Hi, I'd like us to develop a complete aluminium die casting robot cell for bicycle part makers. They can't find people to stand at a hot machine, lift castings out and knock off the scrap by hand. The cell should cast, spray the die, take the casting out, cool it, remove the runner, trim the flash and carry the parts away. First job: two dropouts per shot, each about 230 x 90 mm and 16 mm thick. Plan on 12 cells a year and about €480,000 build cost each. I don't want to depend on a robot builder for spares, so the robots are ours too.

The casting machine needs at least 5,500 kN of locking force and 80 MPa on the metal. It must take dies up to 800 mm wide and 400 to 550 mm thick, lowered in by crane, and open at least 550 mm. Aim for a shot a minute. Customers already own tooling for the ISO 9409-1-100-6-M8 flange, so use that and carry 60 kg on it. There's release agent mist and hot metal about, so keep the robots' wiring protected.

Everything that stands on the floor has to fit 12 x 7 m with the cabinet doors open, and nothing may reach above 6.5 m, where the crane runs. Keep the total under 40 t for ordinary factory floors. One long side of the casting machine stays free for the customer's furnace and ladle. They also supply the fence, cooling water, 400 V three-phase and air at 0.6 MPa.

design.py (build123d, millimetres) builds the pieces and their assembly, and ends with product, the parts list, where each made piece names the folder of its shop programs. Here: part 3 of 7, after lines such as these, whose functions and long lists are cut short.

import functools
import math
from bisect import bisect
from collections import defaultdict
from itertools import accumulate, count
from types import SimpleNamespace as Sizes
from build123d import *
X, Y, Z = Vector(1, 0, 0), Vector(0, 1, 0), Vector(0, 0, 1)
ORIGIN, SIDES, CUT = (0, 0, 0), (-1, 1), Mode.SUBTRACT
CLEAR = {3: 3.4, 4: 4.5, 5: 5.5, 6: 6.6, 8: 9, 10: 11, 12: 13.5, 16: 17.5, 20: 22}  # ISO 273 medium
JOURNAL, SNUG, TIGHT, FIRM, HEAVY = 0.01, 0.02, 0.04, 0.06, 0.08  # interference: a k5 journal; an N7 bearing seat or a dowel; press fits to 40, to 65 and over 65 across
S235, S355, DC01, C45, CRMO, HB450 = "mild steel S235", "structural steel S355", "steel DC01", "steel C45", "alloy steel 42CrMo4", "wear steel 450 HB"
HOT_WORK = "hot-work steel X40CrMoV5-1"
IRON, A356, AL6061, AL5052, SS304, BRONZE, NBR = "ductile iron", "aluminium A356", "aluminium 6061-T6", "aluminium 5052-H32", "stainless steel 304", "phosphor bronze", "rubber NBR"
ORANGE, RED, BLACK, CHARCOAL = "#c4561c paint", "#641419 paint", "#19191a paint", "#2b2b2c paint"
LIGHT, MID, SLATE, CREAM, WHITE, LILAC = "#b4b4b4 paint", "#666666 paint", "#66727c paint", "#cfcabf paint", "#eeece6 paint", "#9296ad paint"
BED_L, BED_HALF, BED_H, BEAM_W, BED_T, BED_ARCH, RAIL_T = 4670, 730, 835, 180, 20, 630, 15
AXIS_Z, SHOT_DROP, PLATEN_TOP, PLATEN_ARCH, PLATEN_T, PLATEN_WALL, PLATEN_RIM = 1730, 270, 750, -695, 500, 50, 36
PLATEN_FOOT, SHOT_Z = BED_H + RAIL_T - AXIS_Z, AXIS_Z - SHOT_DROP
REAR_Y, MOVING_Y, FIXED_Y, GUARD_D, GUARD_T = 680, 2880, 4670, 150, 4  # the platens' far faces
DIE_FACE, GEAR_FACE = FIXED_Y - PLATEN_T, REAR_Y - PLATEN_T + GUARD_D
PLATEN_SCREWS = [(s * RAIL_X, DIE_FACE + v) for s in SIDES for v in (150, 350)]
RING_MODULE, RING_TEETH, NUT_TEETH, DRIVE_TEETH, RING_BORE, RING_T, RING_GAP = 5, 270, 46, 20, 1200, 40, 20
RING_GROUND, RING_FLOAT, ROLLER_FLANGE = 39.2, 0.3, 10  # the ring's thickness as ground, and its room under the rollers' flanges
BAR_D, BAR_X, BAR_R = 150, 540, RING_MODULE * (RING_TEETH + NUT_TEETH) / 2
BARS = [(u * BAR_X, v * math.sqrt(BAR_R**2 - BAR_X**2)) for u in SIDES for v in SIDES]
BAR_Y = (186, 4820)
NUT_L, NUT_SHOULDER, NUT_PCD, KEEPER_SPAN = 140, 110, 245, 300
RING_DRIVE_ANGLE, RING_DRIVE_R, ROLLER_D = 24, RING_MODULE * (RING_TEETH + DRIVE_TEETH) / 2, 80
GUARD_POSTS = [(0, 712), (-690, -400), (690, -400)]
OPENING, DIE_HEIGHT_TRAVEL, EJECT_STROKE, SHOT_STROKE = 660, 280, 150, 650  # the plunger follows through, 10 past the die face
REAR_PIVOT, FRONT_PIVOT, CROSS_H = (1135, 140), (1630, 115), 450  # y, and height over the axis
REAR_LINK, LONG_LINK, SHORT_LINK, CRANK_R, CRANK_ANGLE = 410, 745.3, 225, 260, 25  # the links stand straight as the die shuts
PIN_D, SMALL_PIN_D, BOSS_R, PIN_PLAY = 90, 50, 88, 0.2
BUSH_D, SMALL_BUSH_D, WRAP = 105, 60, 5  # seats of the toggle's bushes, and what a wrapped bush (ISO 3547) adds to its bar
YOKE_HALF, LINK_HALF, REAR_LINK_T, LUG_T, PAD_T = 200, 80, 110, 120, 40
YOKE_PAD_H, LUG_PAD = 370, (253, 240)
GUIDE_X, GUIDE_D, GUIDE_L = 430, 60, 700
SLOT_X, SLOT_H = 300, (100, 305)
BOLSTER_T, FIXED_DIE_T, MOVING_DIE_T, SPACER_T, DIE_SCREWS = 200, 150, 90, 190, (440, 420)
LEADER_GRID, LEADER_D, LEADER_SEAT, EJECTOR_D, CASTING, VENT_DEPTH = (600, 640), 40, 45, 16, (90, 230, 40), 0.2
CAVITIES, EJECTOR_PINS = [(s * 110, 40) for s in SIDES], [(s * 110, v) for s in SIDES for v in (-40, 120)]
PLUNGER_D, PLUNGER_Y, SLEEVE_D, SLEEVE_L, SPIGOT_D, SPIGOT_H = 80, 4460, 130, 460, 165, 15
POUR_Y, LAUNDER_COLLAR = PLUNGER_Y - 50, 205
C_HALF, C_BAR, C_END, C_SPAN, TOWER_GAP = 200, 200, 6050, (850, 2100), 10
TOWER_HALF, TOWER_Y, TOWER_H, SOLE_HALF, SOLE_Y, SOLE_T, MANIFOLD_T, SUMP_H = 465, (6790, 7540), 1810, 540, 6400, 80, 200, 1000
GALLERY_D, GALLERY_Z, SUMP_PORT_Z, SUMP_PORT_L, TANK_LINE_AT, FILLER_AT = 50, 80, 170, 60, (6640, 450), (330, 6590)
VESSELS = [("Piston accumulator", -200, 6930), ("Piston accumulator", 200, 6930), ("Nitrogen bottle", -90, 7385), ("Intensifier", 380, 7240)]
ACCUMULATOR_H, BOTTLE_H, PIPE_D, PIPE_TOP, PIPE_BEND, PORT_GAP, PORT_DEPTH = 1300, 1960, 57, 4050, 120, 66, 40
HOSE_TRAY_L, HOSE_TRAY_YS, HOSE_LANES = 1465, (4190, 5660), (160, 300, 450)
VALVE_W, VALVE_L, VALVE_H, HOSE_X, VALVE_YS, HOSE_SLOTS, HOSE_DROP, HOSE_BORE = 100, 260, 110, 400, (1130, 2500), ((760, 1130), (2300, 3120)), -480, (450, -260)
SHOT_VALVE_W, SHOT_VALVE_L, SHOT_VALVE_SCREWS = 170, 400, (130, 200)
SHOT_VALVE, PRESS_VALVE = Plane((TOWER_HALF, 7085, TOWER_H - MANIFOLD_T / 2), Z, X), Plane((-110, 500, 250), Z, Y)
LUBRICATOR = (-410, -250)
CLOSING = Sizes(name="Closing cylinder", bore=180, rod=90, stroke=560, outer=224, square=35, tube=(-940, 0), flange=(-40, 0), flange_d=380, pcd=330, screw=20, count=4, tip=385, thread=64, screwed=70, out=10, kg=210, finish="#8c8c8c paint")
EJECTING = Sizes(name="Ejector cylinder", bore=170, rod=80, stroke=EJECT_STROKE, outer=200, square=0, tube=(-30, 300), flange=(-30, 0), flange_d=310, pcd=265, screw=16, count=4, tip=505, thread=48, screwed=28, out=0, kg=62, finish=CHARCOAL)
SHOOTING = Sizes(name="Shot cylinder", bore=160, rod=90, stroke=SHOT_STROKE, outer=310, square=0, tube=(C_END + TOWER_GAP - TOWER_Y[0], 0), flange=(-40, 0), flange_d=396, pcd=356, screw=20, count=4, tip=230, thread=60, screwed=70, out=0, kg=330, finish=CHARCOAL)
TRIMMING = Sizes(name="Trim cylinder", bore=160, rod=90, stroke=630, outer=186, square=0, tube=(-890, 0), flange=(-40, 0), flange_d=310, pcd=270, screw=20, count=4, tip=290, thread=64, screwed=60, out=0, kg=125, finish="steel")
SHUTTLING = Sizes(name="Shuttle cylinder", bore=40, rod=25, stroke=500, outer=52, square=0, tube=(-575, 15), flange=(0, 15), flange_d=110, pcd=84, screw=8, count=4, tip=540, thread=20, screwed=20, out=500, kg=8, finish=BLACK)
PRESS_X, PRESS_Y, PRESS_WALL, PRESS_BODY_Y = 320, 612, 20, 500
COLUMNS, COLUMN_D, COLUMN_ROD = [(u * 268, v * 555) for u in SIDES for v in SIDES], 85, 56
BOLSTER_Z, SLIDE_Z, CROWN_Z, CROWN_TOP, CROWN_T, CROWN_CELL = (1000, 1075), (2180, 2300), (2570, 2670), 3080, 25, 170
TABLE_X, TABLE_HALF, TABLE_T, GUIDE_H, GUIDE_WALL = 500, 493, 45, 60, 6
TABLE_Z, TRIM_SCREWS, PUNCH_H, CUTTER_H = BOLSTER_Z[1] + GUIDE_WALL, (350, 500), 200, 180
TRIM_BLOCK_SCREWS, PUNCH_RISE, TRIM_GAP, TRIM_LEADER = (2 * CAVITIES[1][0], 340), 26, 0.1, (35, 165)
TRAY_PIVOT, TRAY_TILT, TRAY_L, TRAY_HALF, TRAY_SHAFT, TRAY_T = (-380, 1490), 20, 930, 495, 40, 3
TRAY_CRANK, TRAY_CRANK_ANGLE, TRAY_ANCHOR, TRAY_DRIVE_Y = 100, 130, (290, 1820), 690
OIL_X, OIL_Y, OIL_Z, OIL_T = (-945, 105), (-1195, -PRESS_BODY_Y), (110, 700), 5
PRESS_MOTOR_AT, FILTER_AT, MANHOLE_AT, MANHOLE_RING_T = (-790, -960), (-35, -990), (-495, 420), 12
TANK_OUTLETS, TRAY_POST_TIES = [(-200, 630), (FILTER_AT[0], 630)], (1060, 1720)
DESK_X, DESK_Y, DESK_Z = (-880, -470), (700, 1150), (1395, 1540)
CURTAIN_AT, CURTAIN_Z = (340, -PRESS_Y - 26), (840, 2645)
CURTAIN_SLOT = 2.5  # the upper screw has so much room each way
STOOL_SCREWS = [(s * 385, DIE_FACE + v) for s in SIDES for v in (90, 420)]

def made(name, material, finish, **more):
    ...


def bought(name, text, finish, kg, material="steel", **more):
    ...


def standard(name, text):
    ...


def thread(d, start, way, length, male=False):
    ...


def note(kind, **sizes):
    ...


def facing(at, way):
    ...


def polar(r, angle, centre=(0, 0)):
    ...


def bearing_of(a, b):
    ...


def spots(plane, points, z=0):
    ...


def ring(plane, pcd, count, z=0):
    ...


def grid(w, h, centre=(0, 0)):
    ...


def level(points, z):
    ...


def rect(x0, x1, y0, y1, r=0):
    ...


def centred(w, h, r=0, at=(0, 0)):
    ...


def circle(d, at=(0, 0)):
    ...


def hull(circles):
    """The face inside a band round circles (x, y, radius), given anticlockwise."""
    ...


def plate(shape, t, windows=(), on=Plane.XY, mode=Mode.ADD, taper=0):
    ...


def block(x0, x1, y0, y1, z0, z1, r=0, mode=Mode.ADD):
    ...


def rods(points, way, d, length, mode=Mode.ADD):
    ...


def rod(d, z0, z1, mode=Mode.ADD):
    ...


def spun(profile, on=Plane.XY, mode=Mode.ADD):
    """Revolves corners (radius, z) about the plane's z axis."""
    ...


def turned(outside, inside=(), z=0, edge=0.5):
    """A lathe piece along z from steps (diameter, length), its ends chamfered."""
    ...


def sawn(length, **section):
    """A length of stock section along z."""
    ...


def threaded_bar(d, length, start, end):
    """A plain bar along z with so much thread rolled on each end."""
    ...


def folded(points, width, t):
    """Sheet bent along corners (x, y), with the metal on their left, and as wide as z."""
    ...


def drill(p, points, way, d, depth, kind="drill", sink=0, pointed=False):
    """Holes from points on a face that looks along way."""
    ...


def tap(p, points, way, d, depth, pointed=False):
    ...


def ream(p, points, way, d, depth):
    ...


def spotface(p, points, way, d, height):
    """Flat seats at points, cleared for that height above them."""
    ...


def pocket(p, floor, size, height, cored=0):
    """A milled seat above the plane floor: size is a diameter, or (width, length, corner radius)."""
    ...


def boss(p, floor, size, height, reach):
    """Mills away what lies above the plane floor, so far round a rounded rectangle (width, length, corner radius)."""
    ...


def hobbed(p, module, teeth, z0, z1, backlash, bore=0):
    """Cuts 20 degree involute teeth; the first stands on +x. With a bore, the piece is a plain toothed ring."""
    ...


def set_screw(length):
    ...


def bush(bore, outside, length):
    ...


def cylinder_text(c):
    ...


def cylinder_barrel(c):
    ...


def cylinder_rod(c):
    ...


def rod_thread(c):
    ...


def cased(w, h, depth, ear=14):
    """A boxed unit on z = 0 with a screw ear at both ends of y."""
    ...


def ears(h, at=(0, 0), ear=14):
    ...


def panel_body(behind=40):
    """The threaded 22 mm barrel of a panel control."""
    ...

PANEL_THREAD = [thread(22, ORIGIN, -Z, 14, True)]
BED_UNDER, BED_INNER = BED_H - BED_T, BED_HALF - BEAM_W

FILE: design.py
# ======== Platens: cored boxes, z toward the closing end ========

def platen_outline(inset=0):
    half, foot = BED_HALF - inset, BED_INNER + inset
    return [(-half, PLATEN_FOOT + inset), (-foot, PLATEN_FOOT + inset), (-foot, PLATEN_ARCH + inset, 150), (foot, PLATEN_ARCH + inset, 150), (foot, PLATEN_FOOT + inset), (half, PLATEN_FOOT + inset), (half, PLATEN_TOP - inset, 10), (-half, PLATEN_TOP - inset, 10)]


def platen_casting(depth, bar_bore, bores):
    """Two face walls, a rim, ribs and bosses; the cores leave through the arch."""
    plate(platen_outline(), depth, [circle(bar_bore - 10, at) for at in BARS])
    top, side, sill, heel = PLATEN_TOP - PLATEN_RIM, BED_HALF - PLATEN_RIM, PLATEN_ARCH + PLATEN_RIM, PLATEN_FOOT + PLATEN_RIM
    bosses = [circle(d + 70, (x, y)) for x, y, d in bores + [(*at, bar_bore - 10) for at in BARS]]
    for s in SIDES:
        cell = [(18, -760, 0), (380, -760, 0), (380, sill, 0), (BAR_X, sill, 0), (BED_INNER + PLATEN_RIM, sill - 160, 0), (BED_INNER + PLATEN_RIM, heel, 20), (side, heel, 20), (side, top, 20), (18, top, 20)]
        ribs = [rect(0, s * 600, h - 16, h + 16, 15) for h in (-120 - 30 * s, 220 + 30 * s)]
        plate([(s * x, y, r) for x, y, r in cell], depth - 2 * PLATEN_WALL, ribs + bosses, Plane.XY.offset(PLATEN_WALL), CUT)


def t_slots(z, inward):
    """Cast in, as the platen is too large for the mill"""
    mouths = [((s * BED_HALF, v * h, z), -X * s, 480) for s in SIDES for v in SIDES for h in SLOT_H] + [((s * SLOT_X, PLATEN_TOP, z), -Y, 380) for s in SIDES]
    for at, way, length in mouths:
        plate([(-1, -11), (20, -11), (20, -20), (36, -20), (36, 20), (20, 20), (20, 11), (-1, 11)], length, on=Plane(at, inward, way), mode=CUT)


C_FOOT_HS = [z - AXIS_Z for z in (C_SPAN[0] + C_BAR / 2 + 190, C_SPAN[1] - C_BAR / 2)]
C_FOOT_GRID, YOKE_GRID, LUG_GRID = (470, 110), (470, 180), (190, 280)
RING_DRIVE = Plane(polar(RING_DRIVE_R, RING_DRIVE_ANGLE + 6), X, Z)
ROLLERS = [polar((RING_BORE - ROLLER_D) / 2 - 0.5, 90 * k) for k in range(4)]


@made("Fixed platen", IRON, CHARCOAL)
def make_fixed_platen():
    with BuildPart() as p:
        platen_casting(PLATEN_T, BAR_D, [(0, -SHOT_DROP + 40, 340)])
        for s in SIDES:
            plate(rect(PLATEN_FOOT + PLATEN_RIM + 20, PLATEN_FOOT + 175, 95, 405, 25), -s * PLATEN_RIM, on=Plane.YZ.offset(s * BED_HALF), mode=CUT)
        rods([(0, -SHOT_DROP + 40, 0)], Z, 340, PLATEN_T - PLATEN_WALL, CUT)
        t_slots(PLATEN_T, -Z)
        drill(p, [(x, PLATEN_FOOT, FIXED_Y - y) for x, y in PLATEN_SCREWS], -Y, CLEAR[20], PLATEN_RIM)
        ream(p, level(BARS, PLATEN_T), Z, BAR_D + 0.3, PLATEN_T)
        ream(p, [(0, -SHOT_DROP, PLATEN_T)], Z, SLEEVE_D, PLATEN_WALL)
        tap(p, level(grid(*DIE_SCREWS), PLATEN_T), Z, 20, 36)
        tap(p, [(x, y, 0) for h in C_FOOT_HS for x, y in grid(*C_FOOT_GRID, (0, h))], -Z, 20, 36)
        tap(p, [at for x, y in BARS for at in ring(Plane((x, y, 0)), NUT_PCD, 4)], -Z, 12, 26)
        tap(p, [(x, PLATEN_TOP, FIXED_Y - y) for x, y in STOOL_SCREWS], Y, 20, PLATEN_RIM)
    return p.part


@made("Moving platen", IRON, CHARCOAL)
def make_moving_platen():
    with BuildPart() as p:
        platen_casting(PLATEN_T, BAR_D + 24, [(0, 0, 215)])
        rod(EJECTING.outer + 10, 0, PLATEN_T, CUT)
        t_slots(0, Z)
        ream(p, level(BARS, PLATEN_T), Z, BAR_D + 24, PLATEN_T)
        tap(p, level(grid(*DIE_SCREWS), 0), -Z, 20, 36)
        tap(p, [(x, y, PLATEN_T) for s in SIDES for x, y in grid(*YOKE_GRID, (0, s * YOKE_PAD_H))], Z, 20, 36)
        tap(p, ring(Plane.XY, EJECTING.pcd, 4, PLATEN_T), Z, EJECTING.screw, 32)
        tap(p, level(ears(280, LUBRICATOR), PLATEN_T), Z, 5, 14)
        tap(p, [(HOSE_X, HOSE_DROP, PLATEN_T)], Z, 8, 20)
    return p.part


@made("Rear platen", IRON, CHARCOAL)
def make_rear_platen():
    with BuildPart() as p:
        depth = PLATEN_T - GUARD_D
        platen_casting(depth, BAR_D, [(0, 0, 110), (RING_DRIVE.origin.X, RING_DRIVE.origin.Y, 104), (*HOSE_BORE, 104)])
        rods([ORIGIN], Z, 110, depth, CUT)
        rods([RING_DRIVE.origin, HOSE_BORE], Z, 104, depth, CUT)
        tap(p, [(HOSE_X, HOSE_DROP, 0), (RING_DRIVE.origin.X, 0, 0)], -Z, 8, 20)
        ream(p, level(BARS, depth), Z, BAR_D + 0.4, depth)
        tap(p, [(x, y, 0) for centre in grid(2 * LUG_PAD[0], 2 * LUG_PAD[1]) for x, y in grid(*LUG_GRID, centre)], -Z, 20, 36)
        tap(p, [(s * GUIDE_X, 0, 0) for s in SIDES], -Z, GUIDE_D, PLATEN_WALL)
        tap(p, ring(Plane.XY, CLOSING.pcd, 4, depth) + level(ROLLERS, depth), Z, 20, 36)
        tap(p, level([polar(KEEPER_SPAN / 2, bearing_of((0, 0), at) + s * 90, at) for at in BARS for s in SIDES], depth), Z, 12, 26)
        tap(p, ring(RING_DRIVE, 140, 4, depth) + level(GUARD_POSTS, depth), Z, 8, 20)
    return p.part


@made("Platen bush", BRONZE, "bronze")
def make_platen_bush():
    with BuildPart() as p:
        turned([(BAR_D + 24 + 0.1, 240)], [(BAR_D + 0.3, 240)], edge=2)
    return p.part


@made("Tie bar", CRMO, "steel", threads=[thread(BAR_D, ORIGIN, Z, 440, True), thread(BAR_D, Z * (BAR_Y[1] - BAR_Y[0]), -Z, 170, True)])
def make_tie_bar():
    with BuildPart() as p:
        threaded_bar(BAR_D, BAR_Y[1] - BAR_Y[0], 440, 170)
        tap(p, [ORIGIN], -Z, 10, 30)
    return p.part


@made("Bar cap", S235, CHARCOAL)
def make_bar_cap():
    with BuildPart() as p:
        plate(circle(BAR_D - 2), 8)
        drill(p, [Z * 8], Z, CLEAR[10], 8, sink=22.4)
    return p.part


@made("Bar nut", CRMO, "blackened steel", threads=[thread(BAR_D, ORIGIN, Z, NUT_L)])
def make_bar_nut():
    with BuildPart() as p:
        turned([(NUT_PCD + 30, 25), (214, NUT_L - 25)], [(BAR_D, NUT_L)], edge=2)
        drill(p, ring(Plane.XY, NUT_PCD, 4), -Z, CLEAR[12], 25)
        tap(p, [(107, 0, NUT_L - 40)], X, 12, 36)
    return p.part


@made("Nut keeper", CRMO, "blackened steel")
def make_nut_keeper():
    with BuildPart() as p:
        plate(hull([(KEEPER_SPAN / 2, 0, 20), (0, 0.1, 115), (-KEEPER_SPAN / 2, 0, 20), (0, -0.1, 115)]), 20, [circle(184)])
        drill(p, [(s * KEEPER_SPAN / 2, 0, 20) for s in SIDES], Z, CLEAR[12], 20)
    return p.part


@made("Keeper spacer", C45, "blackened steel")
def make_keeper_spacer():
    with BuildPart() as p:
        turned([(32, NUT_SHOULDER + 0.3)], [(CLEAR[12], NUT_SHOULDER + 0.3)])
    return p.part


@made("Ring washer", BRONZE, "bronze")
def make_ring_washer():
    with BuildPart() as p:
        turned([(110, RING_GAP - 0.2)], [(CLEAR[20], RING_GAP - 0.2)], edge=1)
    return p.part


@made("Gear nut", CRMO, "blackened steel", threads=[thread(BAR_D, ORIGIN, Z, NUT_L)])
def make_gear_nut():
    with BuildPart() as p:
        turned([(214, RING_GAP), (RING_MODULE * (NUT_TEETH + 2), RING_T), (214, NUT_SHOULDER - RING_GAP - RING_T), (180, NUT_L - NUT_SHOULDER)], [(BAR_D, NUT_L)], edge=2)
        hobbed(p, RING_MODULE, NUT_TEETH, RING_GAP, RING_GAP + RING_T, 0.4)
    return p.part


@made("Ring gear", CRMO, "blackened steel")
def make_ring_gear():
    with BuildPart() as p:
        plate(circle(RING_MODULE * (RING_TEETH + 2)), RING_GROUND, [circle(RING_BORE)])
        hobbed(p, RING_MODULE, RING_TEETH, 0, RING_GROUND, 0.4, RING_BORE)
    return p.part


@made("Ring pinion", CRMO, "blackened steel")
def make_ring_pinion():
    with BuildPart() as p:
        turned([(RING_MODULE * (DRIVE_TEETH + 2), RING_T)], [(40 - HEAVY, RING_T)], edge=1)
        hobbed(p, RING_MODULE, DRIVE_TEETH, 0, RING_T, 0.4)
    return p.part


@bought("Ring roller", "flanged track roller 80 mm on an M20 stud", "steel", 2.4, threads=[thread(20, ORIGIN, -Z, 30, True)])
def make_ring_roller():
    with BuildPart() as p:
        flange = RING_GAP + RING_GROUND + RING_FLOAT
        spun([(0, -30), (10, -30), (10, RING_GAP - 0.2), (ROLLER_D / 2, RING_GAP - 0.2), (ROLLER_D / 2, flange), (55, flange), (55, flange + ROLLER_FLANGE), (0, flange + ROLLER_FLANGE)])
    return p.part


@bought("Die height motor", "orbital hydraulic motor 400 cm3, 700 N m, with holding brake", BLACK, 14)
def make_die_height_motor():
    with BuildPart() as p:
        rod(100, -260, 0)
        plate(circle(160), 10, [circle(CLEAR[8], tuple(at)) for at in ring(Plane.XY, 140, 4)])
        rod(40.1, -100, 10, CUT)
        rod(70.2, -180.1, -99.9, CUT)
    return p.part


@bought("Die height rotor", "orbital hydraulic motor 400 cm3, 700 N m, with holding brake", "steel", 4)
def make_die_height_rotor():
    with BuildPart() as p:
        rod(70, -180, -100)
        rod(40, -100, RING_GAP + RING_T)
    return p.part


@made("Guard face", S235, CHARCOAL)
def make_guard_face():
    with BuildPart() as p:
        holes = [circle(BAR_D + 2, at) for at in BARS] + [circle(CLEAR[8], at) for at in GUARD_POSTS] + [circle(44, (0, -SHOT_DROP))]
        plate(platen_outline(1), GUARD_T, holes + [centred(CLOSING.outer + 4, CLOSING.outer + 4, CLOSING.square)])
    return p.part


@made("Guard hood", S235, CHARCOAL)
def make_guard_hood():
    with BuildPart() as p:
        half, top = BED_HALF - 1, PLATEN_TOP - 1
        folded([(half, PLATEN_FOOT + 1), (half, top), (-half, top), (-half, PLATEN_FOOT + 1)], GUARD_D - GUARD_T, GUARD_T)
    return p.part


@bought("Guard post", "hexagon standoff M8 x 146, male and female", "zinc steel", 0.17, threads=[thread(8, ORIGIN, -Z, 14, True), thread(8, Z * (GUARD_D - GUARD_T), -Z, 20)])
def make_guard_post():
    with BuildPart() as p:
        plate([polar(7.5, 60 * k) for k in range(6)], GUARD_D - GUARD_T)
        rod(8, -14, 0)
        rod(8, GUARD_D - GUARD_T - 20, GUARD_D, CUT)
    return p.part


@bought("Lubricator", "spring-loaded central lubricator with 2 l reservoir", LILAC, 4, "aluminium")
def make_lubricator():
    with BuildPart() as p:
        cased(100, 280, 40)
        spun([(0, -135), (50, -135, 20), (50, 90, 20), (30, 95), (30, 135), (0, 135)], facing((0, 0, 70), Y))
        rods([(0, 112, 30)], Z, 44, 110)
    return p.part


# ======== Toggle ========

def meet(a, ra, b, rb):
    """Where two circles cross, on the left of the way from a to b."""
    d = math.dist(a, b)
    return polar(ra, bearing_of(a, b) + math.degrees(math.acos((ra**2 + d**2 - rb**2) / (2 * ra * d))), a)


def toggle(closed_by):
    """Knee, crank pin and crosshead pin of the upper toggle."""
    knee = meet(REAR_PIVOT, REAR_LINK, (FRONT_PIVOT[0] + closed_by, FRONT_PIVOT[1]), LONG_LINK)
    crank = polar(CRANK_R, bearing_of(REAR_PIVOT, knee) + CRANK_ANGLE, REAR_PIVOT)
    return knee, crank, (crank[0] - math.sqrt(SHORT_LINK**2 - (CROSS_H - crank[1]) ** 2), CROSS_H)


KNEE, CRANK, CROSS = toggle(0)
CROSS_STROKE, CROSS_T, CROSS_HALF, YOKE_Y = toggle(OPENING)[2][0] - CROSS[0], 70, 40, MOVING_Y - PLATEN_T - PAD_T
CLOSING.tip = CROSS[0] - CROSS_T / 2 - GEAR_FACE


def yoke_outline(nose):
    return [(YOKE_Y, 470), *nose, (YOKE_Y, -470), (YOKE_Y, -255), (1860, 0, 40), (YOKE_Y, 255)]


@made("Yoke cheek", S355, MID)
def make_yoke_cheek():
    with BuildPart() as p:
        y, h = FRONT_PIVOT
        plate(yoke_outline([(y - BOSS_R, h + 62, 80), (y - BOSS_R, -h - 62, 80)]), YOKE_HALF - LINK_HALF)
        ream(p, [(y, s * h, YOKE_HALF - LINK_HALF) for s in SIDES], Z, PIN_D, YOKE_HALF - LINK_HALF)
        drill(p, [(y, 0, YOKE_HALF - LINK_HALF)], Z, 60, YOKE_HALF - LINK_HALF)
    return p.part


@made("Yoke core", S355, MID)
def make_yoke_core():
    with BuildPart() as p:
        plate(yoke_outline([(1740, 249.7), (1740, -249.7)]), 2 * LINK_HALF)
    return p.part


@made("Yoke pad", S355, CHARCOAL)
def make_yoke_pad():
    with BuildPart() as p:
        plate(centred(530, 260, 10), PAD_T)
        drill(p, level(grid(*YOKE_GRID), PAD_T), Z, CLEAR[20], PAD_T)
    return p.part


@made("Toggle lug", S355, MID)
def make_toggle_lug():
    with BuildPart() as p:
        y, h = REAR_PIVOT
        plate([(REAR_Y + PAD_T, h - BOSS_R + 15), (y + BOSS_R, h - BOSS_R - 2, 80), (y + BOSS_R, h + 55, 80), (REAR_Y + PAD_T, 410)], LUG_T)
        ream(p, [(y, h, LUG_T)], Z, PIN_D, LUG_T)
    return p.part


@made("Lug pad", S355, MID)
def make_lug_pad():
    with BuildPart() as p:
        plate(centred(244, 376, 10), PAD_T)
        drill(p, level(grid(*LUG_GRID), PAD_T), Z, CLEAR[20], PAD_T)
    return p.part


@made("Rear link", CRMO, MID)
def make_rear_link():
    with BuildPart() as p:
        crank = polar(CRANK_R, CRANK_ANGLE)
        plate(hull([(0, 0, BOSS_R), (REAR_LINK, 0, BOSS_R), (*crank, 50)]), REAR_LINK_T)
        ream(p, [Z * REAR_LINK_T], Z, BUSH_D, REAR_LINK_T)
        ream(p, [(REAR_LINK, 0, REAR_LINK_T)], Z, PIN_D, REAR_LINK_T)
        ream(p, [(*crank, REAR_LINK_T)], Z, SMALL_PIN_D, REAR_LINK_T)
    return p.part


@made("Long link", CRMO, MID)
def make_long_link():
    with BuildPart() as p:
        plate(hull([(0, 0, BOSS_R), (LONG_LINK, 0, BOSS_R)]), 2 * LINK_HALF - 2)
        ream(p, level([(0, 0), (LONG_LINK, 0)], 2 * LINK_HALF - 2), Z, BUSH_D, 2 * LINK_HALF - 2)
    return p.part


@made("Short link", S355, MID)
def make_short_link():
    with BuildPart() as p:
        plate(hull([(0, 0, 45), (SHORT_LINK, 0, 45)]), 2 * CROSS_HALF)
        ream(p, level([(0, 0), (SHORT_LINK, 0)], 2 * CROSS_HALF), Z, SMALL_BUSH_D, 2 * CROSS_HALF)
    return p.part


@bought("Rear link bush", "hardened steel bush 90 x 105 x 110 with graphite plugs", "steel", 1.9)
def make_rear_link_bush():
    with BuildPart() as p:
        bush(PIN_D, BUSH_D, REAR_LINK_T)
    return p.part


@bought("Long link bush", "hardened steel bush 90 x 105 x 158 with graphite plugs", "steel", 2.7)
def make_long_link_bush():
    with BuildPart() as p:
        bush(PIN_D, BUSH_D, 2 * LINK_HALF - 2)
    return p.part


@bought("Short link bush", "hardened steel bush 50 x 60 x 80 with graphite plugs", "steel", 0.5)
def make_short_link_bush():
    with BuildPart() as p:
        bush(SMALL_PIN_D, SMALL_BUSH_D, 2 * CROSS_HALF)
    return p.part


@bought("Crosshead bush", "wrapped dry bush 60 x 65 x 70, steel, bronze and PTFE", "bronze", 0.26)
def make_crosshead_bush():
    with BuildPart() as p:
        bush(GUIDE_D, GUIDE_D + WRAP, CROSS_T)
    return p.part


@made("Crosshead beam", S355, MID)
def make_crosshead_beam():
    with BuildPart() as p:
        plate(centred(2 * GUIDE_X + 110, 96, 20), CROSS_T)
        ream(p, [(s * GUIDE_X, 0, CROSS_T) for s in SIDES], Z, GUIDE_D + WRAP, CROSS_T)
        tap(p, [Z * CROSS_T], Z, CLOSING.thread, CROSS_T)
    return p.part


@made("Crosshead arm", S355, MID)
def make_crosshead_arm():
    with BuildPart() as p:
        plate([(-CROSS_T / 2, 48), (CROSS_T / 2, 48), (45, CROSS_H + 45, 42), (-45, CROSS_H + 45, 42)], PAD_T)
        ream(p, [(0, CROSS_H, PAD_T)], Z, SMALL_PIN_D, PAD_T)
    return p.part


LINK_X = (LINK_HALF + 2, LINK_HALF + 2 + REAR_LINK_T)


@made("Toggle pin", CRMO, "steel")
def make_toggle_pin():
    with BuildPart() as p:
        turned([(PIN_D + HEAVY, 2 * LINK_X[1])], z=-LINK_X[1], edge=3)
    return p.part


@made("Lug pin", CRMO, "steel")
def make_lug_pin():
    with BuildPart() as p:
        turned([(PIN_D + HEAVY, REAR_LINK_T + LUG_T)], edge=3)
    return p.part


@made("Crank pin", CRMO, "steel")
def make_crank_pin():
    with BuildPart() as p:
        turned([(SMALL_PIN_D + FIRM, 280)], z=-140, edge=2)
    return p.part


@made("Crosshead pin", CRMO, "steel")
def make_crosshead_pin():
    with BuildPart() as p:
        turned([(SMALL_PIN_D + FIRM, 2 * LINK_HALF)], z=-LINK_HALF, edge=2)
    return p.part


@made("Guide bar", CRMO, "steel", threads=[thread(GUIDE_D, ORIGIN, Z, 56, True)])
def make_guide_bar():
    with BuildPart() as p:
        threaded_bar(GUIDE_D, GUIDE_L + 50, 56, 0)
    return p.part


@bought("Closing cylinder barrel", cylinder_text(CLOSING), CLOSING.finish, CLOSING.kg * 0.7)
def make_closing_cylinder_barrel():
    with BuildPart() as p:
        cylinder_barrel(CLOSING)
    return p.part


@bought("Closing cylinder rod", cylinder_text(CLOSING), "chrome", CLOSING.kg * 0.3, threads=rod_thread(CLOSING))
def make_closing_cylinder_rod():
    with BuildPart() as p:
        cylinder_rod(CLOSING)
    return p.part


@bought("Ejector cylinder barrel", cylinder_text(EJECTING), EJECTING.finish, EJECTING.kg * 0.7)
def make_ejector_cylinder_barrel():
    with BuildPart() as p:
        cylinder_barrel(EJECTING)
    return p.part


@bought("Ejector cylinder rod", cylinder_text(EJECTING), "chrome", EJECTING.kg * 0.3, threads=rod_thread(EJECTING))
def make_ejector_cylinder_rod():
    with BuildPart() as p:
        cylinder_rod(EJECTING)
    return p.part


@bought("Shot cylinder barrel", cylinder_text(SHOOTING), SHOOTING.finish, SHOOTING.kg * 0.85)
def make_shot_cylinder_barrel():
    with BuildPart() as p:
        cylinder_barrel(SHOOTING)
    return p.part


@bought("Shot cylinder rod", cylinder_text(SHOOTING), "chrome", SHOOTING.kg * 0.15, threads=rod_thread(SHOOTING))
def make_shot_cylinder_rod():
    with BuildPart() as p:
        cylinder_rod(SHOOTING)
    return p.part


# ======== Die ========
# Two plain blanks for bicycle dropouts on one runner, without draft or cooling lines

def die_impression(p, top, depth):
    for at in CAVITIES:
        pocket(p, Plane((*at, top - depth)), CASTING, depth)


@made("Die bolster", C45, CHARCOAL)
def make_die_bolster():
    with BuildPart() as p:
        plate(centred(520, 760, 30), BOLSTER_T)
        ream(p, [(0, -SHOT_DROP, BOLSTER_T)], Z, PLUNGER_D, BOLSTER_T)
        drill(p, level(grid(*DIE_SCREWS), BOLSTER_T), Z, CLEAR[20], BOLSTER_T)
        pocket(p, facing((0, -SHOT_DROP, SPIGOT_H), -Z), SPIGOT_D + 0.2, SPIGOT_H)
    return p.part


@made("Fixed die", HOT_WORK, "steel")
def make_fixed_die():
    with BuildPart() as p:
        plate(centred(880, 780, 10), FIXED_DIE_T)
        ream(p, [(0, -SHOT_DROP, FIXED_DIE_T)], Z, PLUNGER_D, FIXED_DIE_T)
        drill(p, level(grid(*DIE_SCREWS), FIXED_DIE_T), Z, CLEAR[20], FIXED_DIE_T)
        spotface(p, level(grid(*DIE_SCREWS), 70), Z, 33, FIXED_DIE_T - 70)
        ream(p, level(grid(*LEADER_GRID), FIXED_DIE_T), Z, LEADER_SEAT, FIXED_DIE_T)
        die_impression(p, FIXED_DIE_T, 4)
    return p.part


@made("Leader pin", CRMO, "steel")
def make_leader_pin():
    with BuildPart() as p:
        turned([(LEADER_SEAT + FIRM, 70), (LEADER_D - 0.12, 40)], z=-70, edge=3)
    return p.part


@made("Moving die", HOT_WORK, "steel")
def make_moving_die():
    with BuildPart() as p:
        plate(centred(700, 760, 10), MOVING_DIE_T)
        drill(p, level(grid(*DIE_SCREWS), MOVING_DIE_T), Z, CLEAR[20], MOVING_DIE_T)
        ream(p, level(EJECTOR_PINS, MOVING_DIE_T), Z, EJECTOR_D, MOVING_DIE_T)
        spotface(p, level(grid(*DIE_SCREWS), 60), Z, 33, MOVING_DIE_T - 60)
        ream(p, level(grid(*LEADER_GRID), MOVING_DIE_T), Z, LEADER_D, MOVING_DIE_T)
        die_impression(p, MOVING_DIE_T, 12)
        for y, size in ((-200, (44, 220, 20)), (-95, (270, 48, 22))):
            pocket(p, Plane((0, y, MOVING_DIE_T - 8)), size, 8)
        for x, y in CAVITIES:
            pocket(p, Plane((x, y + 230, MOVING_DIE_T - VENT_DEPTH)), (24, 260, 11), VENT_DEPTH)
    return p.part

@made("Die spacer", C45, "steel")
def make_die_spacer():
    with BuildPart() as p:
        sawn(700, type="rect", w=80, h=SPACER_T)
        drill(p, [(0, SPACER_T / 2, 350 + s * DIE_SCREWS[1] / 2) for s in SIDES], Y, CLEAR[20], SPACER_T)
    return p.part


@made("Ejector plate", C45, "steel")
def make_ejector_plate():
    with BuildPart() as p:
        plate(centred(320, 360, 10), 30)
        tap(p, [Z * 30], Z, EJECTING.thread, 30)
        tap(p, level(EJECTOR_PINS, 30), Z, 12, 30)
    return p.part


@bought("Ejector pin", "nitrided ejector pin 16 mm with M12 end", "steel", 0.38, threads=[thread(12, ORIGIN, -Z, 22, True)])
def make_ejector_pin():
    with BuildPart() as p:
        rod(12, -22, 0)
        rod(EJECTOR_D - 0.05, 0, SPACER_T + MOVING_DIE_T - 47)
    return p.part


# ======== Shot end ========

@made("Shot sleeve", CRMO, "steel")
def make_shot_sleeve():
    with BuildPart() as p:
        turned([(SPIGOT_D, SPIGOT_H), (SLEEVE_D + FIRM, PLATEN_WALL), (SLEEVE_D - 2, SLEEVE_L - PLATEN_WALL)], [(PLUNGER_D, SPIGOT_H + SLEEVE_L)], z=-SPIGOT_H, edge=1)
        drill(p, [(0, -SLEEVE_D / 2, POUR_Y - DIE_FACE)], -Y, 56, 45)
    return p.part


@bought("Launder", "ceramic-lined pouring launder 420 mm on a 128 mm collar", "steel", 7, threads=[thread(12, (SLEEVE_D / 2, LAUNDER_COLLAR, 0), X, 15)])
def make_launder():
    with BuildPart() as p:
        trough = lambda t: [(t - 36, 66 + t), (36, 66 + t), (384 - t, 135 + t), (384 - t, 195 + t), (t - 36, 125 + t)]
        plate(trough(0), 90, on=Plane.YZ.offset(-45))
        block(-15, 15, LAUNDER_COLLAR - 15, LAUNDER_COLLAR + 15, 70, 104)
        plate(trough(12), 66, on=Plane.YZ.offset(-33), mode=CUT)
        plate(circle(160), 30, [circle(SLEEVE_D - 1.9)], Plane.XZ.offset(-LAUNDER_COLLAR - 15))
        rod(44, 60, 80, CUT)
        rods([(0, LAUNDER_COLLAR, 0)], X, 12, 90, CUT)
    return p.part


@made("Plunger tip", BRONZE, "bronze")
def make_plunger_tip():
    with BuildPart() as p:
        turned([(PLUNGER_D - 0.25, 110)], edge=2)
        tap(p, [Z * 110], Z, 60, 68, pointed=True)
    return p.part


COUPLING_L = 190
COUPLING_Y = C_END - SHOOTING.tip - COUPLING_L
PLUNGER_ROD_Y = PLUNGER_Y + 50
PLUNGER_ROD_L = COUPLING_Y + COUPLING_L - SHOOTING.screwed - PLUNGER_ROD_Y  # it butts on the piston rod inside the coupling


@made("Plunger rod", CRMO, "steel", threads=[thread(60, ORIGIN, Z, 70, True), thread(60, Z * PLUNGER_ROD_L, -Z, 130, True)])
def make_plunger_rod():
    with BuildPart() as p:
        threaded_bar(60, PLUNGER_ROD_L, 70, 130)  # no cooling lance
    return p.part


@made("Plunger coupling", C45, "steel", threads=[thread(60, ORIGIN, Z, COUPLING_L)])
def make_plunger_coupling():
    with BuildPart() as p:
        turned([(170, COUPLING_L)], [(60, COUPLING_L)], edge=3)
    return p.part


C_ARM_L = C_END - C_BAR - FIXED_Y - PAD_T
C_BACK = (C_FOOT_HS[0] - C_BAR / 2 + SHOT_DROP, C_FOOT_HS[1] + C_BAR / 2 + SHOT_DROP)


@made("C-frame foot", S355, CHARCOAL)
def make_c_frame_foot():
    with BuildPart() as p:
        plate(centred(530, C_BAR, 10), PAD_T)
        drill(p, level(grid(*C_FOOT_GRID), PAD_T), Z, CLEAR[20], PAD_T)
    return p.part


@made("C-frame arm", S355, CHARCOAL)
def make_c_frame_arm():
    with BuildPart() as p:
        plate(rect(-C_HALF, C_HALF, 0, C_ARM_L), C_BAR)
    return p.part


@made("C-frame back", S355, CHARCOAL)
def make_c_frame_back():
    with BuildPart() as p:
        plate(rect(-C_HALF, C_HALF, *C_BACK), C_BAR)
        ream(p, [Z * C_BAR], Z, SHOOTING.rod + 4, C_BAR)
        tap(p, ring(Plane.XY, SHOOTING.pcd, 4), -Z, 20, 36)
    return p.part


@made("Shot sole", S235, CHARCOAL)
def make_shot_sole():
    with BuildPart() as p:
        plate(rect(-SOLE_HALF, SOLE_HALF, SOLE_Y, TOWER_Y[1] + 40), SOLE_T)
    return p.part


TOWER_WALL_H = TOWER_H - MANIFOLD_T - SOLE_T


@made("Tower side", S235, CHARCOAL)
def make_tower_side():
    with BuildPart() as p:
        plate(rect(TOWER_Y[0] + BED_T, TOWER_Y[1] - BED_T, 0, TOWER_WALL_H), BED_T)
    return p.part


@made("Tower end", S235, CHARCOAL)
def make_tower_end():
    with BuildPart() as p:
        plate(rect(-TOWER_HALF, TOWER_HALF, 0, TOWER_WALL_H), BED_T)
    return p.part


@made("Sump wall", S235, CHARCOAL)
def make_sump_wall():
    with BuildPart() as p:
        half = TOWER_HALF + 6
        folded([(-half, TOWER_Y[0] + 30), (-half, SOLE_Y + 70), (half, SOLE_Y + 70), (half, TOWER_Y[0] + 30)], SUMP_H - SOLE_T - 6, 6)
        rods([(x, SOLE_Y + 60, SUMP_PORT_Z - SOLE_T) for x in HOSE_LANES[:2]], Y, GALLERY_D, 20, CUT)
        rods([(half - 10, TANK_LINE_AT[0], TANK_LINE_AT[1] - SOLE_T)], X, GALLERY_D, 20, CUT)
    return p.part


@bought("Sump port", "weld-on hose port DN50 with a shut-off valve", CHARCOAL, 1.8)
def make_sump_port():
    with BuildPart() as p:
        spun([(0, 0), (36, 0), (36, 14), (48, 14, 4), (48, SUMP_PORT_L, 4), (0, SUMP_PORT_L)])
    return p.part


@bought("Sump elbow", "weld-on elbow hose port DN50", CHARCOAL, 1.6)
def make_sump_elbow():
    with BuildPart() as p:
        rod(72, 0, 14)
        block(-40, 40, -40, 40, 14, 14 + 80, 8)
    return p.part


@made("Sump lid", S235, CHARCOAL)
def make_sump_lid():
    with BuildPart() as p:
        plate(rect(-TOWER_HALF - 6, TOWER_HALF + 6, SOLE_Y + 70, TOWER_Y[0]), 6, [circle(52, FILLER_AT)])
        tap(p, ring(Plane((*FILLER_AT, 6)), 73, 3), Z, 5, 6)
    return p.part


@bought("Filler cap", "tank filler and breather with strainer and gasket, screw circle 73", "black plastic", 0.25, "PA6")
def make_filler_cap():
    with BuildPart() as p:
        spun([(0, -80), (24, -80), (24, 0), (42, 0), (42, 4), (22, 4), (22, 20), (30, 20), (30, 50, 8), (0, 50)])
        rods(ring(Plane.XY, 73, 3), Z, CLEAR[5], 4, CUT)
    return p.part


@made("Shot manifold", S355, CHARCOAL)
def make_shot_manifold():
    with BuildPart() as p:
        plate(rect(-TOWER_HALF, TOWER_HALF, *TOWER_Y), MANIFOLD_T)
        left, right, bottle, booster = (Vector(x, y, MANIFOLD_T) for _, x, y in VESSELS)
        tap(p, [left, right, bottle, booster], Z, 64, 76, pointed=True)
        for port in (left, booster):  # galleries to the shot valve
            drill(p, [(TOWER_HALF, port.Y, GALLERY_Z)], X, GALLERY_D, TOWER_HALF - port.X + GALLERY_D / 2, pointed=True)
        drill(p, [left, right, booster], Z, 40, MANIFOLD_T - GALLERY_Z)
        tap(p, [at - Z * (TOWER_H - MANIFOLD_T) for at in spots(SHOT_VALVE, grid(*SHOT_VALVE_SCREWS))], X, 20, 36)
    return p.part


def vessel(d, shoulder, neck_d, top, wall=20):
    neck = [(neck_d / 2, shoulder), (neck_d / 2, top, 8)] if neck_d else []
    spun([(0, -70), (32, -70), (32, 0), (d / 2, 0, 40), (d / 2, shoulder, 70 if neck_d else 40), *neck, (0, top)])
    spun([(0, -70), (18, -70), (18, 40), (d / 2 - wall, 40, 30), (d / 2 - wall, shoulder - 60, 40), (0, shoulder - 60)], mode=CUT)


def gas_port(x, top):
    rods([(x, 0, top)], -Z, PIPE_D, PORT_DEPTH, CUT)
    rods([(x, 0, top)], -Z, 40, 220, CUT)


@bought("Piston accumulator", "piston accumulator 60 l, 210 bar, M64 oil port, compression gas port", LIGHT, 230, threads=[thread(64, ORIGIN, -Z, 70, True)])
def make_piston_accumulator():
    with BuildPart() as p:
        vessel(320, ACCUMULATOR_H - 120, 112, ACCUMULATOR_H)
        gas_port(0, ACCUMULATOR_H)
    return p.part


@bought("Nitrogen bottle", "nitrogen bottle 80 l, 210 bar, M64 foot, two compression ports", LIGHT, 125, threads=[thread(64, ORIGIN, -Z, 70, True)])
def make_nitrogen_bottle():
    with BuildPart() as p:
        vessel(270, BOTTLE_H, 0, BOTTLE_H, wall=7)  # seamless 34CrMo4, ISO 9809-1
        rod(40, -70, 39)
        for s in SIDES:
            gas_port(s * PORT_GAP / 2, BOTTLE_H)
    return p.part


@bought("Intensifier", "intensifier accumulator 75 l, 330 bar, M64 oil port", LIGHT, 280, threads=[thread(64, ORIGIN, -Z, 70, True)])
def make_intensifier():
    with BuildPart() as p:
        vessel(326, 1510, 80, 1650)
    return p.part


def gas_pipe(k):
    """From the bottle's port, over to accumulator k."""
    span = math.dist(bottle_port(k), VESSELS[k][1:])
    corners = [(0, 0, TOWER_H + BOTTLE_H - PORT_DEPTH), (0, 0, PIPE_TOP), (span, 0, PIPE_TOP), (span, 0, TOWER_H + ACCUMULATOR_H - PORT_DEPTH)]
    note("pipe", corners=corners, d=PIPE_D, wall=8, r=PIPE_BEND)
    with BuildLine() as way:
        FilletPolyline(*corners, radius=PIPE_BEND)
    with BuildSketch(Plane(corners[0])) as wall:
        Circle(PIPE_D / 2)
        Circle(PIPE_D / 2 - 8, mode=CUT)
    sweep(wall.sketch, way.wire())


def bottle_port(k):
    return VESSELS[2][1] + SIDES[k] * PORT_GAP / 2, VESSELS[2][2]


@made("Left gas pipe", S235, CHARCOAL)
def make_left_gas_pipe():
    with BuildPart() as p:
        gas_pipe(0)
    return p.part


@made("Right gas pipe", S235, CHARCOAL)
def make_right_gas_pipe():
    with BuildPart() as p:
        gas_pipe(1)
    return p.part


# ======== Trim press ========

SHUTTLE_Z, COLUMN_FOOT, COLUMN_TOP = 930, 790, 2790
SHUTTLE_SEAT = facing((PRESS_X + TABLE_X - SHUTTLING.tip, 0, SHUTTLE_Z), X)


@made("Press side", S235, BLACK)
def make_press_side():
    with BuildPart() as p:
        plate(rect(PRESS_WALL - PRESS_BODY_Y, PRESS_BODY_Y - PRESS_WALL, 0, BOLSTER_Z[0]), PRESS_WALL)
    return p.part


@made("Press front", S235, BLACK)
def make_press_front():
    with BuildPart() as p:
        plate(rect(PRESS_WALL - PRESS_BODY_Y, PRESS_BODY_Y - PRESS_WALL, 0, BOLSTER_Z[0]), PRESS_WALL, [circle(56, (0, SHUTTLE_Z))])
        tap(p, ring(Plane((0, SHUTTLE_Z, PRESS_WALL)), SHUTTLING.pcd, 4), Z, SHUTTLING.screw, PRESS_WALL)
    return p.part


@made("Press end", S235, BLACK)
def make_press_end():
    with BuildPart() as p:
        plate(rect(-PRESS_X, PRESS_X, 0, BOLSTER_Z[0]), PRESS_WALL, [rect(-260, 60, 420, 680, 30)])  # hand hole
        tap(p, [(at.X, at.Z, PRESS_WALL) for at in spots(PRESS_VALVE, ears(VALVE_L))], Z, 8, PRESS_WALL)
    return p.part


@made("Anchor lug", S235, BLACK)
def make_anchor_lug():
    with BuildPart() as p:
        plate([(0, -100), (150, -50, 25), (150, 50, 25), (0, 100)], 25, [circle(26, (100, 0))])
    return p.part


def press_plate(zs):
    plate(centred(2 * PRESS_X, 2 * PRESS_Y, 10), zs[1] - zs[0])
    return zs[1] - zs[0]


@made("Press bolster", S355, BLACK)
def make_press_bolster():
    with BuildPart() as p:
        t = press_plate(BOLSTER_Z)
        drill(p, level(COLUMNS, t), Z, COLUMN_ROD + 1, t)
    return p.part


@made("Press slide", S355, "#d8d5cf paint")
def make_press_slide():
    with BuildPart() as p:
        t = press_plate(SLIDE_Z)
        ream(p, level(COLUMNS, t), Z, COLUMN_D + WRAP, t)
        tap(p, ring(Plane.XY, 200, 4, t), Z, 20, 36)
        tap(p, level(grid(*TRIM_SCREWS), 0), -Z, 16, 32)
        tap(p, [(-PRESS_X, y, t / 2) for y in (-360, -120, 120, 360)], -X, 20, 30)
    return p.part


@bought("Slide bush", "wrapped dry bush 85 x 90 x 100, steel, bronze and PTFE", "bronze", 0.53)
def make_slide_bush():
    with BuildPart() as p:
        bush(COLUMN_D, COLUMN_D + WRAP, 100)
    return p.part


@made("Crown plate", S355, CHARCOAL)
def make_crown_plate():
    with BuildPart() as p:
        t = press_plate(CROWN_Z)
        drill(p, level(COLUMNS, t), Z, COLUMN_ROD + 1, t)
        ream(p, [Z * t], Z, TRIMMING.rod + 4, t)
        tap(p, ring(Plane.XY, TRIMMING.pcd, 4, t), Z, 20, 36)
        tap(p, [(TRAY_ANCHOR[0], PRESS_Y, t / 2)], Y, 8, 20)
    return p.part


CROWN_H, CROWN_INNER = CROWN_TOP - CROWN_Z[1], PRESS_X - CROWN_T


@made("Crown side", S355, WHITE)
def make_crown_side():
    with BuildPart() as p:
        plate(rect(-PRESS_BODY_Y, PRESS_BODY_Y, 0, CROWN_H), CROWN_T)
    return p.part


@made("Crown web", S355, BLACK)
def make_crown_web():
    with BuildPart() as p:
        plate(rect(-CROWN_INNER, CROWN_INNER, 0, CROWN_H), CROWN_T, [circle(40, (s * 215, CROWN_H - 50)) for s in SIDES] + [circle(130, (0, 110))])
    return p.part


@made("Crown tie", S355, BLACK)
def make_crown_tie():
    with BuildPart() as p:
        plate(rect(-CROWN_INNER, CROWN_INNER, CROWN_H - 220, CROWN_H), CROWN_T, [circle(40, (s * 215, CROWN_H - 50)) for s in SIDES])
    return p.part


@made("Crown rib", S355, BLACK)
def make_crown_rib():
    with BuildPart() as p:
        plate(rect(-CROWN_CELL, CROWN_CELL, 0, CROWN_H), CROWN_T)
    return p.part


@made("Press column", C45, "blackened steel")
def make_press_column():
    with BuildPart() as p:
        sawn(CROWN_Z[0] - BOLSTER_Z[1], type="tube", d=COLUMN_D, wall=14)
    return p.part


@made("Column rod", CRMO, "blackened steel", threads=[thread(COLUMN_ROD, ORIGIN, Z, 230, True), thread(COLUMN_ROD, Z * (COLUMN_TOP - COLUMN_FOOT), -Z, 150, True)])
def make_column_rod():
    with BuildPart() as p:
        threaded_bar(COLUMN_ROD, COLUMN_TOP - COLUMN_FOOT, 230, 150)
    return p.part


@made("Column nut", C45, "blackened steel")
def make_column_nut():
    with BuildPart() as p:
        sawn(100, type="hex", af=80)
        tap(p, [Z * 100], Z, COLUMN_ROD, 100)
    return p.part


@made("Ram flange", C45, "steel")
def make_ram_flange():
    with BuildPart() as p:
        turned([(250, 30), (130, 50)], edge=2)
        tap(p, [Z * 80], Z, TRIMMING.thread, 80)
        drill(p, ring(Plane.XY, 200, 4, 30), Z, CLEAR[20], 30)
    return p.part


@bought("Trim cylinder barrel", cylinder_text(TRIMMING), TRIMMING.finish, TRIMMING.kg * 0.7)
def make_trim_cylinder_barrel():
    with BuildPart() as p:
        cylinder_barrel(TRIMMING)
        end = TRIMMING.tube[0]
        spun([(90, end), (114, end, 8), (114, end + 85, 5), (97, end + 85), (97, end + 125), (94, end + 125), (94, end + 140), (97, end + 140), (97, end + 165), (90, end + 165)])
    return p.part


@bought("Trim cylinder rod", cylinder_text(TRIMMING), "chrome", TRIMMING.kg * 0.3, threads=rod_thread(TRIMMING))
def make_trim_cylinder_rod():
    with BuildPart() as p:
        cylinder_rod(TRIMMING)
    return p.part


@bought("Shuttle cylinder barrel", cylinder_text(SHUTTLING), SHUTTLING.finish, SHUTTLING.kg * 0.7)
def make_shuttle_cylinder_barrel():
    with BuildPart() as p:
        cylinder_barrel(SHUTTLING)
    return p.part


@bought("Shuttle cylinder rod", cylinder_text(SHUTTLING), "chrome", SHUTTLING.kg * 0.3, threads=rod_thread(SHUTTLING))
def make_shuttle_cylinder_rod():
    with BuildPart() as p:
        cylinder_rod(SHUTTLING)
    return p.part


@made("Table guide", S235, MID)
def make_table_guide():
    with BuildPart() as p:
        sawn(TABLE_X + 2 * PRESS_X + 20, type="channel", w=GUIDE_H, h=30, wall=GUIDE_WALL)
    return p.part


@made("Shuttle table", S355, "steel")
def make_shuttle_table():
    with BuildPart() as p:
        plate(centred(2 * PRESS_X, 2 * TABLE_HALF, 10), TABLE_T)
        tap(p, level(grid(*TRIM_SCREWS) + grid(500, 800) + grid(170, 800), TABLE_T), Z, 16, TABLE_T)
    return p.part


@made("Table lug", S355, "steel")
def make_table_lug():
    with BuildPart() as p:
        plate([(-30, -30, 10), (30, -30, 10), (70, TABLE_Z + 35 - SHUTTLE_Z), (-70, TABLE_Z + 35 - SHUTTLE_Z)], 20)
        tap(p, [Z * 20], Z, SHUTTLING.thread, 20)
    return p.part


@made("Trim shoe", C45, "steel")
def make_trim_shoe():
    with BuildPart() as p:
        plate(centred(400, 560, 15), 30)
        drill(p, level(grid(*TRIM_SCREWS), 30), Z, CLEAR[16], 30)
        drill(p, level(grid(*TRIM_BLOCK_SCREWS), 0), -Z, CLEAR[10], 30, sink=23.4)
    return p.part


def trim_block(p, height):
    """One of two, for one casting."""
    plate(centred(146, 420, 30), height, [centred(40, 120, 12, (s * 81, 0)) for s in SIDES])
    tap(p, [(0, s * TRIM_BLOCK_SCREWS[1] / 2, 0) for s in SIDES], -Z, 10, 24)


@made("Trim punch", CRMO, "steel")
def make_trim_punch():
    with BuildPart() as p:
        trim_block(p, PUNCH_H)
        boss(p, Plane.XY.offset(PUNCH_H - PUNCH_RISE), CASTING, PUNCH_RISE, 105)  # its face is not contoured to the casting
        fillet(p.faces().filter_by(Plane.XY).sort_by(Axis.Z)[-2].inner_wires().edges(), 1)
        ream(p, [(*TRIM_LEADER, PUNCH_H - PUNCH_RISE)], Z, LEADER_SEAT, PUNCH_H - PUNCH_RISE)
    return p.part


@made("Trim cutter", CRMO, "steel")
def make_trim_cutter():
    with BuildPart() as p:
        trim_block(p, CUTTER_H)
        width, length, r = CASTING
        pocket(p, Plane.XY.offset(CUTTER_H - 40), (width + 2 * TRIM_GAP, length + 2 * TRIM_GAP, r + TRIM_GAP), 40)
        fillet(p.faces().filter_by(Plane.XY).sort_by(Axis.Z)[-2].edges(), 1)
        ream(p, [(TRIM_LEADER[0], -TRIM_LEADER[1], CUTTER_H)], Z, LEADER_D, CUTTER_H)
    return p.part


@made("Tray bracket", S235, BLACK)
def make_tray_bracket():
    with BuildPart() as p:
        reach = TRAY_PIVOT[0] - COLUMNS[0][0]
        plate(rect(reach - 42, 62, -53, 53, 12), 130)
        ream(p, [Z * 130], Z, COLUMN_D + 0.2, 130)
        ream(p, [(reach, 53, 90)], Y, TRAY_SHAFT + 0.2, 106)
        tap(p, [(62, 0, z) for z in (35, 95)], X, 12, 21)
    return p.part


@standard("Set screw", "ISO4026 M12x25")
def make_set_screw():
    with BuildPart() as p:
        set_screw(25)
    return p.part


@made("Tray shaft", S355, BLACK)
def make_tray_shaft():
    with BuildPart() as p:
        sawn(PRESS_Y + TRAY_DRIVE_Y - 16, type="round", d=TRAY_SHAFT)
    return p.part


@made("Tray", DC01, LIGHT)
def make_tray():
    with BuildPart() as p:
        folded([(-TRAY_HALF, 26), (-TRAY_HALF, 0), (TRAY_HALF, 0), (TRAY_HALF, 26)], TRAY_L, TRAY_T)
    return p.part


@made("Tray arm", S235, BLACK)
def make_tray_arm():
    with BuildPart() as p:
        heel, toe = polar(120, 180 + TRAY_TILT), polar(TRAY_L - 50, 180 + TRAY_TILT)
        plate([(-60, 75), (-780, 100), (-780, 55), (-750, 50), (toe[0] - 15, toe[1] + 22), (toe[0] + 25, toe[1] + 22), (-715, 15, 10), (heel[0], 0), (heel[0], heel[1]), (-60, heel[1])], 20)
    return p.part


@made("Tray crank", S355, "steel")
def make_tray_crank():
    with BuildPart() as p:
        plate(hull([(0, 0, 38), (TRAY_CRANK, 0, 24)]), 25)
        ream(p, [Z * 25], Z, TRAY_SHAFT + 0.1, 25)
        tap(p, [(TRAY_CRANK, 0, 25)], Z, 16, 25)
    return p.part


@made("Tray post", S355, BLACK)
def make_tray_post():
    with BuildPart() as p:
        depth = TRAY_DRIVE_Y - 16 - PRESS_Y
        sawn(TRAY_ANCHOR[1] + 30 - BOLSTER_Z[0], type="rect", w=60, h=depth)
        tap(p, [(0, depth / 2, TRAY_ANCHOR[1] - BOLSTER_Z[0])], Y, 16, 30)
        tap(p, [(30, 0, z - BOLSTER_Z[0]) for z in TRAY_POST_TIES], X, 8, 16)
        tap(p, [(0, depth / 2, 300)], Y, 8, 16)
    return p.part


@bought("Shoulder screw", "shoulder screw ISO 7379 20 x 32, M16", "blackened steel", 0.18, threads=[thread(16, ORIGIN, -Z, 22, True)])
def make_shoulder_screw():
    with BuildPart() as p:
        spun([(0, -22), (8, -22), (8, 0), (9.98, 0), (9.98, 32), (15, 32), (15, 46), (0, 46)])
    return p.part


TRAY_PIN = polar(TRAY_CRANK, TRAY_CRANK_ANGLE, TRAY_PIVOT)
TRAY_REACH = math.dist(TRAY_ANCHOR, TRAY_PIN)


@bought("Tray cylinder barrel", "hydraulic cylinder 50/30 x 80, eye ends for 20 mm pins, 180 bar", LIGHT, 6.5)
def make_tray_cylinder_barrel():
    with BuildPart() as p:
        rods([(60, 0, 0)], X, 62, TRAY_REACH - 206)
        rods([(20, 0, 0)], X, 28, 40)
        plate(circle(54), 30, [circle(20.1)], Plane.XY.offset(-15))
        rods([(120, 0, 0)], X, 50, TRAY_REACH - 300, CUT)
        rods([(120, 0, 0)], X, 30.2, TRAY_REACH, CUT)
    return p.part


@bought("Tray cylinder rod", "hydraulic cylinder 50/30 x 80, eye ends for 20 mm pins, 180 bar", "chrome", 2)
def make_tray_cylinder_rod():
    with BuildPart() as p:
        rods([(TRAY_REACH - 230, 0, 0)], X, 49.8, 40)
        rods([(TRAY_REACH - 230, 0, 0)], X, 30, 212)
        plate(circle(54, (TRAY_REACH, 0)), 31, [circle(20.1, (TRAY_REACH, 0))], Plane.XY.offset(-15.5))
    return p.part


@made("Oil tank shell", S235, BLACK)
def make_oil_tank_shell():
    with BuildPart() as p:
        folded([(OIL_X[0], OIL_Z[1] + 15), (OIL_X[0], OIL_Z[0]), (OIL_X[1], OIL_Z[0]), (OIL_X[1], OIL_Z[1] + 15)], OIL_Y[1] - OIL_Y[0] - 2 * OIL_T, OIL_T)
    return p.part


@made("Oil tank back", S235, BLACK)
def make_oil_tank_back():
    with BuildPart() as p:
        plate(rect(*OIL_X, OIL_Z[0], OIL_Z[1] + 15, 5), OIL_T, [circle(36, at) for at in TANK_OUTLETS])
    return p.part


@bought("Hose grommet", "edge grommet for a 36 mm hole, bore 24", "black rubber", 0.012, "rubber")
def make_hose_grommet():
    with BuildPart() as p:
        spun([(12, -OIL_T - 2), (18.7, -OIL_T - 2), (18.7, 0), (22, 0), (21, 3), (12, 3)])
    return p.part


@made("Oil tank front", S235, BLACK)
def make_oil_tank_front():
    with BuildPart() as p:
        plate(rect(*OIL_X, OIL_Z[0], OIL_Z[1] + 15, 5), OIL_T, [circle(340, MANHOLE_AT)])
    return p.part


@made("Manhole ring", S235, BLACK)
def make_manhole_ring():  # the tank's wall closes its threads
    with BuildPart() as p:
        plate(circle(440), MANHOLE_RING_T, [circle(360)])
        tap(p, ring(Plane.XY, 400, 6, MANHOLE_RING_T), Z, 8, MANHOLE_RING_T)
    return p.part


@made("Oil tank lid", S235, BLACK)
def make_oil_tank_lid():
    with BuildPart() as p:
        plate(rect(OIL_X[0] + OIL_T, OIL_X[1] - OIL_T, OIL_Y[0] + OIL_T, OIL_Y[1] - OIL_T), 10, [circle(182, PRESS_MOTOR_AT), circle(112, FILTER_AT)])
        tap(p, ring(Plane((*PRESS_MOTOR_AT, 10)), 265, 4) + level(grid(170, 170, FILTER_AT), 10), Z, 8, 10)
    return p.part


@made("Oil tank foot", S235, BLACK)
def make_oil_tank_foot():
    with BuildPart() as p:
        sawn(OIL_Z[0], type="box", w=80, h=80, wall=4, r=8)
    return p.part


@bought("Manhole cover", "cast tank cleaning cover 440 mm with NBR gasket", CHARCOAL, 5, "aluminium")
def make_manhole_cover():
    with BuildPart() as p:
        spun([(0, 0), (220, 0), (220, 10), (180, 10), (165, 26, 8), (135, 26, 8), (115, 10), (0, 10)])
        rods(ring(Plane.XY, 400, 6), Z, CLEAR[8], 10, CUT)
    return p.part


@bought("Press pump", "7.5 kW 400 V induction motor IEC 132 B5 with thermal protector and immersed two-stage gear pump, 120 l/min, and 24 l/min at 16 MPa", "aluminium", 62, "aluminium")
def make_press_pump():
    with BuildPart() as p:
        spun([(0, -330), (55, -330), (55, -150), (90, -20), (90, 0), (146, 0), (146, 10), (104, 10), (104, 190), (120, 190), (120, 270, 25), (0, 270)])
        add([Rot(0, 0, a) * Solid.make_box(20, 5, 165, Plane((100, -2.5, 20))) for a in range(0, 360, 18)])
        block(-55, 55, -175, -95, 50, 160, 8)
        rods(ring(Plane.XY, 265, 4), Z, CLEAR[8], 10, CUT)
    return p.part


@bought("Return filter", "tank-top return filter 250 l/min, with filler and breather", "aluminium", 4, "aluminium")
def make_return_filter():
    with BuildPart() as p:
        plate(centred(210, 210, 8), 10, [circle(CLEAR[8], at) for at in grid(170, 170)])
        spun([(0, -260), (55, -260), (55, 45), (74, 45, 6), (74, 180, 12), (0, 180)])
    return p.part


@made("Console side", DC01, BLACK)
def make_console_side():
    with BuildPart() as p:
        plate([(DESK_X[0], 0), (DESK_X[1], 0), (DESK_X[1], DESK_Z[1], 4), (DESK_X[0], DESK_Z[0], 4)], 2)
    return p.part


@made("Console front", DC01, BLACK)
def make_console_front():
    with BuildPart() as p:
        folded([(DESK_X[1], DESK_Z[1]), (DESK_X[0], DESK_Z[0]), (DESK_X[0], 0)], DESK_Y[1] - DESK_Y[0] - 4, 2)
        rods([(DESK_X[0] - 1, 930, 45)], X, 22.3, 4, CUT)
    return p.part


@made("Console back", DC01, BLACK)
def make_console_back():
    with BuildPart() as p:
        plate(rect(DESK_Y[0] + 2, DESK_Y[1] - 2, 0, DESK_Z[1] - 3), 2)
    return p.part


@bought("Press isolator", "lockable main switch 32 A 400 V, 22 mm panel hole", "black plastic", 0.3, "PA6", threads=PANEL_THREAD)
def make_press_isolator():
    with BuildPart() as p:
        panel_body()
        plate(centred(84, 110, 8), 45)
        block(-9, 9, -42, 42, 45, 85, 4)
    return p.part


@bought("Light curtain", "safety light curtain 1800 mm, type 4, 24 V 6 W", "#c9c414 paint", 3.5, "aluminium", threads=[thread(6, (0, 22, z - CURTAIN_Z[0]), -Y, 12) for z in (BOLSTER_Z[0] + 35, CROWN_Z[0] + 35)])
def make_light_curtain():
    with BuildPart() as p:
        plate(centred(44, 44), CURTAIN_Z[1] - CURTAIN_Z[0])
        rods([(0, 22, z + 35 - CURTAIN_Z[0]) for z in (BOLSTER_Z[0], CROWN_Z[0])], -Y, 6, 12, CUT)
    return p.part


@made("Side guard", DC01, LILAC)
def make_side_guard():
    with BuildPart() as p:
        low, high = BOLSTER_Z[0], CROWN_Z[0] + 70
        tabs = [(PRESS_X - 45, high), (PRESS_X - 45, high - 60), (PRESS_X + 4, high - 60), (PRESS_X + 4, low + 60), (PRESS_X - 45, low + 60), (PRESS_X - 45, low)]
        slot = hull([(CURTAIN_AT[0], CROWN_Z[0] + 35 + s * CURTAIN_SLOT, CLEAR[6] / 2) for s in SIDES])
        plate([*tabs, (385, low), (385, 1250), (465, 1250, 5), (465, 2240, 5), (425, 2240), (425, high, 20)], 4, [circle(CLEAR[6], (CURTAIN_AT[0], low + 35)), slot])
    return p.part


@made("Scrap chute", DC01, BLACK)
def make_scrap_chute():
    with BuildPart() as p:
        folded([(-PRESS_X, BOLSTER_Z[1]), (-500, BOLSTER_Z[1]), (-900, 730)], 2 * PRESS_BODY_Y - 20, 3)
    return p.part
